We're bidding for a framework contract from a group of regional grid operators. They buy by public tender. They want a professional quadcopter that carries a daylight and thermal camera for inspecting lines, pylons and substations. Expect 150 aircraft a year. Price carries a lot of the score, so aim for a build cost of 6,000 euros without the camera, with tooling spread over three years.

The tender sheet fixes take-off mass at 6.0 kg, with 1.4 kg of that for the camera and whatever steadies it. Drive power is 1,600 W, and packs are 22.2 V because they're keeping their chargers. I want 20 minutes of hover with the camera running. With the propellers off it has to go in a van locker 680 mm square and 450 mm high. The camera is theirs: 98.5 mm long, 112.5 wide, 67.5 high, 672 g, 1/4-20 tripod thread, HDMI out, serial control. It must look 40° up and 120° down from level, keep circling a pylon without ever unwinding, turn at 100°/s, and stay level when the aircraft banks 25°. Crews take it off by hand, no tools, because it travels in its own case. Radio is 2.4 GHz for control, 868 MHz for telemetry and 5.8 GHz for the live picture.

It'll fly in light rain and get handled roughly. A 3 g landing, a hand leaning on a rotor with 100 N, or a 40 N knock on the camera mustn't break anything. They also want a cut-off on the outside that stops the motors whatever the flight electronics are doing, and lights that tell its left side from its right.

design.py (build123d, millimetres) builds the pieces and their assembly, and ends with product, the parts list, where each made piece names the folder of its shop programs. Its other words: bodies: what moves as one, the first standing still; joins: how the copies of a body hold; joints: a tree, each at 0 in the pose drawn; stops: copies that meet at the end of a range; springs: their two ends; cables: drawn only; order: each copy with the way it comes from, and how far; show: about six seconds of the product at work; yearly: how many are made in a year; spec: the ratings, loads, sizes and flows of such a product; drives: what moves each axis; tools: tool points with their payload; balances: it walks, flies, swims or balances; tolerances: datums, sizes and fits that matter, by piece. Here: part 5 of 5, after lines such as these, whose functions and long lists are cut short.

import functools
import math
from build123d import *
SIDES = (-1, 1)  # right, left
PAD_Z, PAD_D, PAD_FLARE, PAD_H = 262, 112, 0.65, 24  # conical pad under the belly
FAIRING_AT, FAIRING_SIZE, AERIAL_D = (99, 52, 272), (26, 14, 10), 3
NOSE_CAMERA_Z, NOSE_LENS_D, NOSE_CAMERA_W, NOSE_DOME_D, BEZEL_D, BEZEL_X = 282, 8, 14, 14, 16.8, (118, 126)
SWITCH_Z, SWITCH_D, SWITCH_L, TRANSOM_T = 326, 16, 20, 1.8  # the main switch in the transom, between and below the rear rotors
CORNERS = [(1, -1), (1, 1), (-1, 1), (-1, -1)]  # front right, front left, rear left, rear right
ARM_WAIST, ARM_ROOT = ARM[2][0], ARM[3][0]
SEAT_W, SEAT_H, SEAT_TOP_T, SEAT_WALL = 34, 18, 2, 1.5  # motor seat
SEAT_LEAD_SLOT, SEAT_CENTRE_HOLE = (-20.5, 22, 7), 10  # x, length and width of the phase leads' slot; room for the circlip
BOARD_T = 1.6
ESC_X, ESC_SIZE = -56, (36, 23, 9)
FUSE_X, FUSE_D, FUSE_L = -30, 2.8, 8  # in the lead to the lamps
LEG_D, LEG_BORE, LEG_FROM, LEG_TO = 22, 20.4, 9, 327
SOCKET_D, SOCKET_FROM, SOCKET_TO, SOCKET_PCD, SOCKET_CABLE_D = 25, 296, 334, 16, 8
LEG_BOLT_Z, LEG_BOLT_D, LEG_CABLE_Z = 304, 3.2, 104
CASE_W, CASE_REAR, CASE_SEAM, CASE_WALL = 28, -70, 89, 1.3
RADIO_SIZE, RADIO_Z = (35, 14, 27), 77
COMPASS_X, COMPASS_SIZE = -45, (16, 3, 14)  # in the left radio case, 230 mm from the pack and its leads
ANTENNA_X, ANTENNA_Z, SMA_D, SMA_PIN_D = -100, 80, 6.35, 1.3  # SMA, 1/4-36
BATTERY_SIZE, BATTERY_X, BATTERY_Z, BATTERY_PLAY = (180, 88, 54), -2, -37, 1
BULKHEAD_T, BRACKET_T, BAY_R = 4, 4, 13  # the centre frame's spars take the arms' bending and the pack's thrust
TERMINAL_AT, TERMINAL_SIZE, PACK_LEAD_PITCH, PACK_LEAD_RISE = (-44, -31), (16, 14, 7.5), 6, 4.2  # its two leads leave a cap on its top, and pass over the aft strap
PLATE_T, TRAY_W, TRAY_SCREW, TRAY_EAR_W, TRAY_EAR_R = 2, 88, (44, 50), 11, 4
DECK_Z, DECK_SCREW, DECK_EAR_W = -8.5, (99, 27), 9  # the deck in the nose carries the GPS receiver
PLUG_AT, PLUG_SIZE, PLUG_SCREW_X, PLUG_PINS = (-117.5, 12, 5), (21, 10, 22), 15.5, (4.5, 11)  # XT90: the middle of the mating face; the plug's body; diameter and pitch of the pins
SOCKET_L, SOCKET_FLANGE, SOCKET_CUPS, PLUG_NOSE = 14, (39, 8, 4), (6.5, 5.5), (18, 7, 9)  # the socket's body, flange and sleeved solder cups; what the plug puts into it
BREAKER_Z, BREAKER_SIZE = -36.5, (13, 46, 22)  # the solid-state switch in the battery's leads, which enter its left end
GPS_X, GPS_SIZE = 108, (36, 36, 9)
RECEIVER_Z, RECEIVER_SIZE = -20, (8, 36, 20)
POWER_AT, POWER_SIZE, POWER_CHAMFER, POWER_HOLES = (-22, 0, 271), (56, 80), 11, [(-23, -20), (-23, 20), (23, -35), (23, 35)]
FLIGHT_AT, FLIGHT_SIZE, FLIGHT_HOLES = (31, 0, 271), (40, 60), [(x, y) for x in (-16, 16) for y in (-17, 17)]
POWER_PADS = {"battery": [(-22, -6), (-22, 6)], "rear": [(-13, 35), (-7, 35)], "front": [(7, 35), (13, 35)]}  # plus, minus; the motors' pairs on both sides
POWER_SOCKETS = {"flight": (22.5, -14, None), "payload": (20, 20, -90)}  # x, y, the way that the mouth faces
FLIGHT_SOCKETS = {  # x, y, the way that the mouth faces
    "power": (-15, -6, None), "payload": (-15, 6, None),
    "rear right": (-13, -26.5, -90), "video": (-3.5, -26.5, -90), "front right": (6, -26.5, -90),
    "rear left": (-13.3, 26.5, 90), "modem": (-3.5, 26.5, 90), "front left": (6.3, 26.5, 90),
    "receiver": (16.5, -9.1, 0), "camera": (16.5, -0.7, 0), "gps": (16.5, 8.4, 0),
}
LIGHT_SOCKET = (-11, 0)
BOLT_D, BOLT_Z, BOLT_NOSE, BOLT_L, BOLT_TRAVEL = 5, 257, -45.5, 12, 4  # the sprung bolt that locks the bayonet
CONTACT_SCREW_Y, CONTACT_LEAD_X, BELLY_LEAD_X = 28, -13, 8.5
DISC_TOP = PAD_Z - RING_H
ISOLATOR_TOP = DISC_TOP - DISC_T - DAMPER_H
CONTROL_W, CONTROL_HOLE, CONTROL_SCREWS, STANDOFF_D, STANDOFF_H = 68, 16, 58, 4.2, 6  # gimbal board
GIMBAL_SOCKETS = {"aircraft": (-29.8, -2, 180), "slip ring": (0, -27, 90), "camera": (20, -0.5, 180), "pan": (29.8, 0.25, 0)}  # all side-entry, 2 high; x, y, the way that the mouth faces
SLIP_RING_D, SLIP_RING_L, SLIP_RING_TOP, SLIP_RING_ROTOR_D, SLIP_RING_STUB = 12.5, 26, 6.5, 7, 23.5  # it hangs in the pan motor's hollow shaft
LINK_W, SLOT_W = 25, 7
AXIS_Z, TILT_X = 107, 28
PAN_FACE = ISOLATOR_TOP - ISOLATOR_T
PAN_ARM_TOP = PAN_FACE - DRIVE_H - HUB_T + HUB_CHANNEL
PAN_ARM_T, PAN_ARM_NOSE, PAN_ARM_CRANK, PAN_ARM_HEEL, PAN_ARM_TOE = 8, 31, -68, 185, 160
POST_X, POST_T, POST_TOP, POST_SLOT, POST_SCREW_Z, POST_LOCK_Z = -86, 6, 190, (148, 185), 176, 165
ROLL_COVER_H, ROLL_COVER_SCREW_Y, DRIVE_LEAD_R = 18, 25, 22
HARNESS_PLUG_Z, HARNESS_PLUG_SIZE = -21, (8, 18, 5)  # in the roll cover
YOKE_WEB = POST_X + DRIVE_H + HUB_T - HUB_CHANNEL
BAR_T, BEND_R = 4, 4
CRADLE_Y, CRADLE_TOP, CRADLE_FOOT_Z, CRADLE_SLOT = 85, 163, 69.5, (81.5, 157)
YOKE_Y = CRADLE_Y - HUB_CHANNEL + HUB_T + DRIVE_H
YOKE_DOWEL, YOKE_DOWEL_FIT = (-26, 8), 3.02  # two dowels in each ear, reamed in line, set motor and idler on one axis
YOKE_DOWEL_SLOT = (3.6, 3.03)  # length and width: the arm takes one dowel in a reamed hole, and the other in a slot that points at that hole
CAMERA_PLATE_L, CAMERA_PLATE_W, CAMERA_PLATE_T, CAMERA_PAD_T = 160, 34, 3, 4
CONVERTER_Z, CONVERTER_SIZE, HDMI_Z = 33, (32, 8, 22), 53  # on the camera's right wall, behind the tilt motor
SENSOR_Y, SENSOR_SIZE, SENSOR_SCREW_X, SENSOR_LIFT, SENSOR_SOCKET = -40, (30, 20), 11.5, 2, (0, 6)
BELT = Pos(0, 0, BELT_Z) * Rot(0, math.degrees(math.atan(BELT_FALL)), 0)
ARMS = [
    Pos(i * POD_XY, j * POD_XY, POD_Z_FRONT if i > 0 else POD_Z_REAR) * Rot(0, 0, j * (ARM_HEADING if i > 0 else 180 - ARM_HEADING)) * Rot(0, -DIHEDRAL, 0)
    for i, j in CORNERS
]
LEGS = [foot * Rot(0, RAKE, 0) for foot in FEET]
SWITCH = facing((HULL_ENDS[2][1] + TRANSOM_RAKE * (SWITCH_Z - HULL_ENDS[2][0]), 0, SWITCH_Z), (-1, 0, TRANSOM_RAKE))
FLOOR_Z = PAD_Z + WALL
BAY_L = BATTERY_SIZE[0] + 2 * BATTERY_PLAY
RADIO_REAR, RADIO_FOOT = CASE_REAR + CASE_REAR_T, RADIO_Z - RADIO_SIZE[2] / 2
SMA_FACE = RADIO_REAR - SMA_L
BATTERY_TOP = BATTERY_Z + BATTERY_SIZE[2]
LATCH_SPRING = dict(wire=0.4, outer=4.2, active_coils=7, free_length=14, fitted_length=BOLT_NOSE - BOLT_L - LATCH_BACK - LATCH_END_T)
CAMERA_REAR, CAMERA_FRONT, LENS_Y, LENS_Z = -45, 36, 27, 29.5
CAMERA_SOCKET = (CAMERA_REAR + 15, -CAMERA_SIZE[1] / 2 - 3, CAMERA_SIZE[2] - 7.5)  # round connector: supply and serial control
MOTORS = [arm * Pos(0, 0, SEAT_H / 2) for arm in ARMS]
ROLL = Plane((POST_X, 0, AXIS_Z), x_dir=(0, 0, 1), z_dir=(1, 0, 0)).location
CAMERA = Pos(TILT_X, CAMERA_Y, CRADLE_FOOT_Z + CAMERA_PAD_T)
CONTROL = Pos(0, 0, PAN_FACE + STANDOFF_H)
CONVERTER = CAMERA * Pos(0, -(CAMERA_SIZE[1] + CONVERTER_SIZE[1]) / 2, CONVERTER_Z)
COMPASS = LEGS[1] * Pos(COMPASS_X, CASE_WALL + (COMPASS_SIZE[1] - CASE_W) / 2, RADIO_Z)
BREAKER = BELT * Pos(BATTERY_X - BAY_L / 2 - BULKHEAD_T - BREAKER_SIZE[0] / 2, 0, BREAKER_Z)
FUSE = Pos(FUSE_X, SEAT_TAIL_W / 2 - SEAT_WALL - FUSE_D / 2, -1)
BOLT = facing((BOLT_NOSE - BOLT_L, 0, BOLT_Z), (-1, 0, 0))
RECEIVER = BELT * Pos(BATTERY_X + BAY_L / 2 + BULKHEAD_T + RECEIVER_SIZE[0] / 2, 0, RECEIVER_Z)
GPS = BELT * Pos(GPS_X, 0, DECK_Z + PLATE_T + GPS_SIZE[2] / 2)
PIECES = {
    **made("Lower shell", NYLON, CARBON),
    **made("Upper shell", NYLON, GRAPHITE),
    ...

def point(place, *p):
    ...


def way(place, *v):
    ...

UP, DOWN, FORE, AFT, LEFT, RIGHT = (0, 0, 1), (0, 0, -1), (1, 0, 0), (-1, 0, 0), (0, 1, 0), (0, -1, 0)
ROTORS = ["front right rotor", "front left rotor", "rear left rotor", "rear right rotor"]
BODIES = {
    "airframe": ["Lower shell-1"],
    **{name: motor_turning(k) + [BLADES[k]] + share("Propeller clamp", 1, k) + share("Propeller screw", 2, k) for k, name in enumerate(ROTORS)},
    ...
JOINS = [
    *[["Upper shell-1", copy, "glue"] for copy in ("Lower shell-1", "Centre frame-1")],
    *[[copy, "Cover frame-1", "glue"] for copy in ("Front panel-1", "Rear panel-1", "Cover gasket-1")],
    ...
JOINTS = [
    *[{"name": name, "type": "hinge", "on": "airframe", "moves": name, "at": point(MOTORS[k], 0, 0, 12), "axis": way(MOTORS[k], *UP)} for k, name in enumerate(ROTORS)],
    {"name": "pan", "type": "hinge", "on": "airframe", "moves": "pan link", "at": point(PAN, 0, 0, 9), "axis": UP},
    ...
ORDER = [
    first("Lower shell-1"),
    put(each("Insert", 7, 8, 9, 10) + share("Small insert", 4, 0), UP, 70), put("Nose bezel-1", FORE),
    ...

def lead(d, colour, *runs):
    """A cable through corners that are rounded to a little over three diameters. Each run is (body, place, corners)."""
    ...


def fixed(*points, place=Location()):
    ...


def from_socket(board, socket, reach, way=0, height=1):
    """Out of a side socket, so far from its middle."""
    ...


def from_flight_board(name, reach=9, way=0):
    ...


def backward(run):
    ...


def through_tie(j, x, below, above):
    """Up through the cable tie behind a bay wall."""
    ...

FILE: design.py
def main_leads(k, colour):
    """The pack's lead to its plug, and the socket's to the power switch: each has a loop that lets it give."""
    i, (x, y, z) = -SIDES[k], PLUG_AT
    x, across, level = x + i * PLUG_PINS[1] / 2, TERMINAL_AT[1] + i * PACK_LEAD_PITCH / 2, BATTERY_TOP + PACK_LEAD_RISE
    cups, switch = y + SOCKET_L + SOCKET_CUPS[1], (BATTERY_X - BAY_L / 2 - BULKHEAD_T - BREAKER_SIZE[0] / 2, BREAKER_Z + i * 5.5)
    return [
        lead(5.5, colour, fixed((TERMINAL_AT[0] - TERMINAL_SIZE[0] / 2, across, level), (-93, across, level), (x, across, z), (x, y - PLUG_SIZE[2], z), place=BELT)),
        lead(5.5, colour, fixed((x, cups, z), (x, cups + 19, z), (switch[0], cups + 19, switch[1]), (switch[0], BREAKER_SIZE[1] / 2, switch[1]), place=BELT)),
    ]


def along_arm(k, y, z, end_y):
    """In at the arm's root, and on to the speed controller."""
    return fixed((-ARM_ROOT - 50, y, z), (-110, y, z), (-92, end_y, z), (ESC_X - ESC_SIZE[0] / 2, end_y, z), place=ARMS[k])


def rotor_cables(k):
    (i, j), arm, front = CORNERS[k], ARMS[k], ESC_X + ESC_SIZE[0] / 2
    end, side = "front" if i > 0 else "rear", "left" if j > 0 else "right"
    cables, inboard = [], -i * j
    for (x, y), colour, across in zip(POWER_PADS[end], ("red", "black"), (-i, i)):
        x, y, z = POWER_AT[0] + x, j * y, POWER_AT[2] + BOARD_T + 1.7
        rise = (x + 10, j * 50, 299) if i < 0 else (x + 30 - across, j * (51 + across), 301.5 - 2.5 * across)
        cables.append(lead(3.2, colour, fixed((x, y, z), (x, j * 52, z + 1), rise), along_arm(k, 3 * across * inboard, 2.5, 7 * across * inboard)))
    rise = [] if i > 0 else [(12, j * 47, -21), (-39, j * 48, -23)]
    cables.append(lead(1.6, "white", from_flight_board(f"{end} {side}", 9), through_tie(j, 2.4 * i, 13, 8.5 + 1.5 * i), fixed(*rise, place=BELT), along_arm(k, 0, -1, 7)))
    for y in (-8.4, -5.6, 6):
        cables.append(lead(2.2, "black", fixed((front, y, 1), (SEAT_LEAD_SLOT[0] - 2.5, y, 1), (-math.sqrt(17.5**2 - y**2), y, SEAT_H / 2 + 6), place=arm)))
    _, y, z = FUSE.position
    cables.append(lead(1.4, "red", fixed((front, y - 1, z), (FUSE_X - FUSE_L / 2, y, z), place=arm)))
    cables.append(lead(1.4, "red", fixed((FUSE_X + FUSE_L / 2, y, z), (-21, y, z), (LIGHT_SOCKET[0], 0, 1), (LIGHT_SOCKET[0], 0, -SEAT_H / 2 + 4), place=arm)))
    return cables


def leg_cable(k):
    j, name = SIDES[k], ("video", "modem")[k]
    down_leg = fixed((0, 0, SOCKET_TO + 27), (0, 0, LEG_TO - 4), (0, 5, LEG_BOLT_Z + 5), (0, 5, LEG_BOLT_Z - 8), (0, 0, LEG_BOLT_Z - 40), (0, 0, LEG_CABLE_Z), (-42, 0, LEG_CABLE_Z), (-42, 0, RADIO_Z + RADIO_SIZE[2] / 2), place=LEGS[k])
    return lead(3, "black", from_flight_board(name, 7), through_tie(j, 0, 15, 37), down_leg)


def down_the_gimbal(j):
    """One of the slip ring's two tails: aft in the pan arm's window, past the bridge's screw, out under the crank and down the far side of the post to the plug in the roll cover."""
    level, side, plug = PAN_ARM_TOP - PAN_ARM_T / 2 - 1, LINK_W / 2 + 3.5 + 1.3 * j, AXIS_Z + HARNESS_PLUG_Z + HARNESS_PLUG_SIZE[0] / 2
    arm = [(1, 1.8 * j, ISOLATOR_TOP - SLIP_RING_STUB), (1, 1.8 * j, level), (-11, 5 * j, level), (-23, 5 * j, level), (-44, 1.3 * j, level), (-55, 1.3 * j, 193.5), (-61 + j, side, 193.5)]
    post = [(-80, side, 186), (-86, side + 1, 172), (-96, side, 154), (-94, 5 * j, 145), (-94.5, 6 * j, 134), (-97.5, 8 * j, 120), (-97.5, 7 * j, 98), (-95, 6 * j, plug)]
    return lead(2.2, "black", ("pan link", Location(), arm + post))


def from_harness_plug(y, z, reach=13):
    """Out of the back of the plug, and forward again at the height z over the roll axis."""
    back, level = POST_X - POST_T, AXIS_Z + HARNESS_PLUG_Z
    return ("pan link", Location(), [(back - HARNESS_PLUG_SIZE[2], y, level + z / 10), (back - reach, y, level + z / 10), (back - reach, y, AXIS_Z + z)])


def through_roll_shaft(y, z):
    return [from_harness_plug(y, z), ("pan link", Location(), [(POST_X, y, AXIS_Z + z)]), ("roll link", Location(), [(YOKE_WEB + 12, y, AXIS_Z + z)])]


def round_the_idler(y, z, d, height):
    """Along the yoke to the left side, out through the arm's slot and in through the idler's spindle."""
    inner, web = YOKE_Y - BAR_T - d / 2 - 0.3, YOKE_WEB + BAR_T + d / 2 + 0.3
    yoke = [(web + 3, 22, AXIS_Z + height), (web, 40, AXIS_Z + height), (web, inner - 0.5, AXIS_Z + height), (-28, inner - 4, AXIS_Z + height), (-12, inner - 6, AXIS_Z + z), (-12, YOKE_Y + 14, AXIS_Z + z), (TILT_X, YOKE_Y + 14, AXIS_Z + z), (TILT_X, YOKE_Y - 4, AXIS_Z + z)]
    return through_roll_shaft(y, z) + [("roll link", Location(), yoke)]


def service_loop(k):
    """From the contact rings out past the gimbal board's edge, and back into its socket: slack to plug it in before the disc is lowered, and for the dampers."""
    z, low = DISC_TOP - 5, PAN_FACE + STANDOFF_H + BOARD_T + 1
    turn = [(CONTACT_LEAD_X, k, DISC_TOP), (CONTACT_LEAD_X, k, z), (-36, k, z), (-56, 16 + 1.3 * k, z - 1), (-65 - k, 2, z - 2), (-57 - k / 2, -14 - 1.3 * k, low), (-48 + k / 2, GIMBAL_SOCKETS["aircraft"][1] - k, low)]
    return [fixed(*turn), backward(from_socket(CONTROL, GIMBAL_SOCKETS["aircraft"], 6, k))]


def slip_ring_tail(name):
    """Out of the top of the slip ring, over and down into a socket that faces it."""
    turn = Rot(0, 0, GIMBAL_SOCKETS[name][2] + 180)
    over = fixed((3, 0, SLIP_RING_TOP), (3, 0, SLIP_RING_TOP + 3.6), (8.5, 0, SLIP_RING_TOP + 3.6), place=Pos(0, 0, ISOLATOR_TOP) * turn)
    return lead(0.9, "white", over, backward(from_socket(CONTROL, GIMBAL_SOCKETS[name], 6.5)))


POWER, FLIGHT = Pos(POWER_AT) * Pos(0, 0, BOARD_T), Pos(FLIGHT_AT) * Pos(0, 0, BOARD_T)
PLUG_TOP = 6.3  # a top-entry JST SH socket with its plug; the wires turn above it
PLUG_TURN = PLUG_TOP + 3.3
CORES = ((-1, "red"), (0, "white"), (1, "black"))  # plus, signal and minus, side by side

# Supply rails
#   22.2 V, 90 A: battery, its 10 AWG leads, XT90 plug and socket, 10 AWG pair, solid-state power switch, 10 AWG pair, power board with its shunt
#     the main button in the transom works that switch and cuts all drives, whatever the flight controller does
#   22.2 V, 18 A each: power board, 14 AWG pair in each arm, 40 A speed controller, three phase leads to its motor; a 0.5 A fuse there feeds the light board
#   22.2 V, 2.5 A with all three gimbal motors at their rating, 5 A at most: 7 A fuse on the power board, three 3 A contacts a pole, turning connector, gimbal board
#     camera and video converter take 0.5 A of it through a 1 A fuse there and the slip ring
#   12 V, 0.3 A: converter on the power board, a fuse on the flight board, right leg, video transmitter
#   5 V, 1 A: converter on the power board, flight board; from there, each through a fuse of its own, GPS, control receiver, pilot camera and, down the left leg, modem and compass
# Signals
#   each radio to its rod antenna: the core of the SMA joint; the control receiver has two wire aerials that end in the fairings, and its S.BUS is inverted on the flight board
#   flight board to each speed controller: one throttle lead; without its pulses, or on the disarm command, the motor stops
#   gimbal board, three 2.5 A bridges: pan motor and encoder by a flat lead; roll and tilt motors, their encoders and the sensor board through 12 ways of the slip ring
#     a shunt and a comparator hold each bridge to 1.5 A, just over its motor's peak of 1.38 A; its sockets bear 2.5 A a contact, the slip ring and the harness plug 2 A
#   video: HDMI goes by a short ribbon into the converter on the camera. Its composite video, on a core and a screen, passes the idler's spindle, the roll shaft, the slip ring,
#     the gimbal board and the turning connector; a video switch on the flight board gives it or the pilot camera's to the 5.8 GHz transmitter
#   camera control (shutter, zoom, day or thermal): modem, flight board, serial pair in the turning connector, gimbal board, a second serial pair in the slip ring, camera
# Plugs: every thin lead has a keyed plug at each end, and those round the flight board and on the payload's supply latch.
#   No two on the gimbal board are alike: 10 ways from the aircraft, 12 and 6 from the slip ring, 7 from the pan motor
#   The slip ring's tails end in the roll cover's plug, whose contacts are put into their housing after threading
# The leads of the pods have slack in the arms, to draw a pod out and unplug it there, and are drawn without it; the legs' leads lie in braided sleeves
CABLES = [
    *[cable for k, colour in enumerate(("red", "black")) for cable in main_leads(k, colour)],
    *[lead(5.5, colour, fixed((BREAKER_SIZE[0] / 2, y, -7.5), place=BREAKER), fixed((-66, y, 286), (-54, y, 275.6), (POWER_AT[0] + x, y, 275.5))) for (x, y), colour in zip(POWER_PADS["battery"], ("red", "black"))],
    *[
        lead(1.2, colour, fixed((0, -y, -SWITCH_L), (0, -y, -SWITCH_L - 5), place=SWITCH), fixed((-124, y, -14), (-124, y, BREAKER_Z + 4), place=BELT), fixed((-BREAKER_SIZE[0] / 2, y, 4), place=BREAKER))
        for y, colour in ((-2, "red"), (2, "black"))
    ],
    *[cable for k in range(4) for cable in rotor_cables(k)],
    *[leg_cable(k) for k in range(2)],
    lead(1.2, "black", fixed((COMPASS_X, -3, RADIO_Z + RADIO_SIZE[2] / 2), (COMPASS_X, -3, CASE_SEAM + 8), place=LEGS[1]), fixed((0, 0, CASE_SEAM + 8 - RADIO_Z), (0, 0, COMPASS_SIZE[2] / 2), place=COMPASS)),
    *[lead(0.9, "yellow", fixed((RADIO_REAR, 0, ANTENNA_Z), (SMA_FACE, 0, ANTENNA_Z), place=leg)) for leg in LEGS],
    lead(0.9, "white", fixed(*[(*POWER_SOCKETS["flight"][:2], z) for z in (PLUG_TOP, PLUG_TURN)], place=POWER), fixed(*[(*FLIGHT_SOCKETS["power"][:2], z) for z in (PLUG_TURN, PLUG_TOP)], place=FLIGHT)),
    *[
        lead(1.2, colour, fixed((BELLY_LEAD_X, y, PAD_Z), (BELLY_LEAD_X, y, 277.5), (BELLY_LEAD_X - 10.5 + y, y + 1, 277.5)), backward(from_socket(Pos(POWER_AT), POWER_SOCKETS["payload"], 8, y)))
        for y, colour in ((-0.7, "red"), (0.7, "black"))
    ],
    lead(0.9, "white", fixed((BELLY_LEAD_X, 2.5, PAD_Z), (BELLY_LEAD_X, 2.5, FLIGHT_AT[2] + BOARD_T + PLUG_TURN)), fixed(*[(*FLIGHT_SOCKETS["payload"][:2], z) for z in (PLUG_TURN, PLUG_TOP)], place=FLIGHT)),
    lead(2, "black", from_flight_board("gps"), fixed((76, 9, 272.5), (92, 12, 274)), fixed((114, 27, -28), (114, 27, DECK_Z + PLATE_T + GPS_SIZE[2] / 2), place=BELT), fixed((6, GPS_SIZE[1] / 2, 0), place=GPS)),

    *[
        lead(0.9, colour, from_flight_board("receiver", way=y), fixed((76, y - 9, 272.5)), fixed((0, y - 9, -20), (0, y - 9, -RECEIVER_SIZE[2] / 2), place=RECEIVER))
        for y, colour in CORES
    ],
    lead(1.4, "yellow", from_flight_board("camera"), fixed((76, 0, 272.5), (92, 0, 274), (102, 0, NOSE_CAMERA_Z), (BEZEL_X[0] - 7, 0, NOSE_CAMERA_Z))),
    *[lead(1.2, "grey", fixed((0, j * RECEIVER_SIZE[1] / 2, -5), (0, j * 36, -5), place=RECEIVER), fixed((0, j * 38, 2), (0, j * (FAIRING_AT[1] + 5), 2), place=Pos(FAIRING_AT[0], 0, FAIRING_AT[2]))) for j in SIDES],
    *[lead(0.9, colour, *service_loop(k)) for k, colour in CORES],
    *[slip_ring_tail(name) for name in ("slip ring", "camera")],
    lead(0.8, "white", fixed((DRIVE_LEAD_R, 0, PAN_FACE - 3), (DRIVE_LEAD_R, 0, ISOLATOR_TOP + 1.2), (CONTROL_W / 2 + 7, 0, ISOLATOR_TOP + 1.2)), backward(from_socket(CONTROL, GIMBAL_SOCKETS["pan"], CONTROL_W / 2 + 7 - GIMBAL_SOCKETS["pan"][0]))),
    *[down_the_gimbal(j) for j in SIDES],
    lead(1.6, "black", from_harness_plug(-4.5, DRIVE_LEAD_R), ("pan link", ROLL, [(DRIVE_LEAD_R, 0, -POST_T - 3), (DRIVE_LEAD_R, 0, 3)])),
    lead(1.6, "black", *through_roll_shaft(-1.6, 1.2), ("roll link", Location(), [(YOKE_WEB + 9, -18, AXIS_Z + 9), (YOKE_WEB + 5.1, -40, AXIS_Z + 9), (YOKE_WEB + 5.1, -YOKE_Y + 5.6, AXIS_Z + 9), (-21, -YOKE_Y + 5.6, AXIS_Z + 9), (-12, -YOKE_Y + 1.5, AXIS_Z), (TILT_X - DRIVE_LEAD_R, -YOKE_Y + 1.5, AXIS_Z)])),
    *[
        lead(1.5, colour, *round_the_idler(1.2, z, 1.5, height), ("tilt link", CAMERA * Pos(0, 0, AXIS_Z + z - CRADLE_FOOT_Z - CAMERA_PAD_T), [(0, 59, 0), (CAMERA_REAR - 4, 60, 0), (CAMERA_REAR - 4, -60.5, 0), (-CONVERTER_SIZE[0] / 2, -60.5, 0)]))
        for colour, z, height in (("black", 1.6, 11.2), ("grey", 0, 9.5))  # supply and serial line; video
    ],
    lead(1, "orange", ("tilt link", CONVERTER, [(0, -1, CONVERTER_SIZE[2] / 2), (0, -1, HDMI_Z - CONVERTER_Z), (0, CONVERTER_SIZE[1] / 2 + 1, HDMI_Z - CONVERTER_Z)])),
    lead(2, "black", ("tilt link", CONVERTER, [(-CONVERTER_SIZE[0] / 2, 0, 6), (-24, -2, 6), (-30, -9, 14)]), ("tilt link", CAMERA * Pos(CAMERA_SOCKET), [(0, -10, 0), (0, 1.5, 0)])),
    lead(1.2, "black", *round_the_idler(1.2, -1.4, 1.2, 7.9), ("tilt link", Location(), [(TILT_X, 75, AXIS_Z - 1.4), (19, 74, 96), (19, 74, 76), (19, 54, 76), (4, 48, 76), (4, -24, 76), (TILT_X, -22, 74.7), (TILT_X, SENSOR_Y + 9, 74.7)])),
]

HOVER = {name: 1440 * (-1) ** k for k, name in enumerate(ROTORS)}


def flying(seconds, beat, **gimbal):
    return {"move": {**{name: turns * beat for name, turns in HOVER.items()}, **{name.replace("_", " "): angle for name, angle in gimbal.items()}}, "seconds": seconds, "steady": True}


# A rotor's burst of thrust, a hand on a pod, a landing at 3 g, and the camera knocked at 4 g
LOADS = [
    *[{"on": f"Motor seat-{k + 1}", "newtons": 27, "way": way(MOTORS[k], *UP), "at": point(MOTORS[k], 0, 0, 0)} for k in (0, 2)],
    {"on": "Motor seat-1", "newtons": 100, "way": DOWN, "at": point(MOTORS[0], 0, 0, 0)},
    {"on": "Lower shell-1", "newtons": 190, "way": DOWN, "at": [0, 0, FLOOR_Z]},
    {"on": "Battery tray-1", "newtons": 75, "way": DOWN},
    *[{"on": "Camera plate-1", "newtons": 40, "way": side} for side in (DOWN, LEFT)],
]

product = {
    "name": "Professional camera quadcopter",
    "yearly": 150,
    "pieces": PIECES,
    "bodies": BODIES,
    "joins": JOINS,
    "joints": JOINTS,
    "stops": [{"joint": "latch", "at": 0, "between": ["Latch grip-1", "Latch block-1"]}, {"joint": "latch", "at": BOLT_TRAVEL, "between": ["Latch bolt-1", "Latch block-1"]}],
    "springs": [{"copy": "Latch spring-1", "from": ["latch", point(BOLT, 0, 0, 0)], "to": ["airframe", point(BOLT, 0, 0, LATCH_SPRING["fitted_length"])]}],
    "drives": [
        *[{"joint": name, "by": [f"Motor stator-{k + 1}", f"Motor magnet ring-{k + 1}"], "rated": 0.45, "peak": 0.6, "speed": 39000} for k, name in enumerate(ROTORS)],
        *[{"joint": name, "by": [f"Gimbal motor stator-{k + 1}", f"Gimbal motor magnet ring-{k + 1}"], "rated": 0.3, "peak": 0.4, "speed": 120} for k, name in enumerate(("pan", "camera roll", "camera tilt"))],
    ],
    "tools": [{"on": "Camera plate-1", "at": [TILT_X, 0, AXIS_Z], "payload_kg": 1.4}],
    "tolerances": {"Yoke arm": {"features": [{"at": [TILT_X - YOKE_DOWEL[0] + i * YOKE_DOWEL_SLOT[1] / 2, YOKE_DOWEL[1], -BAR_T / 2], "place": 0.01} for i in SIDES]}},  # the flanks of the dowel's slot
    "balances": True,
    "cables": CABLES,
    "order": ORDER,
    "show": [
        {"light": True, "seconds": 0.5},
        flying(1.2, 1, camera_tilt=120),
        flying(1.5, 2, pan=110, camera_tilt=30),
        flying(1, 3, camera_roll=25, camera_tilt=-35),
        flying(1.8, 4, pan=-80, camera_roll=-25, camera_tilt=45),
        flying(1, 5, pan=0, camera_roll=0, camera_tilt=0),
    ],
    "spec": {"grams": 6000, "volts": 22.2, "watts": 1600, "mates": [["Camera-1", "1/4-20"]], "loads": LOADS},
}
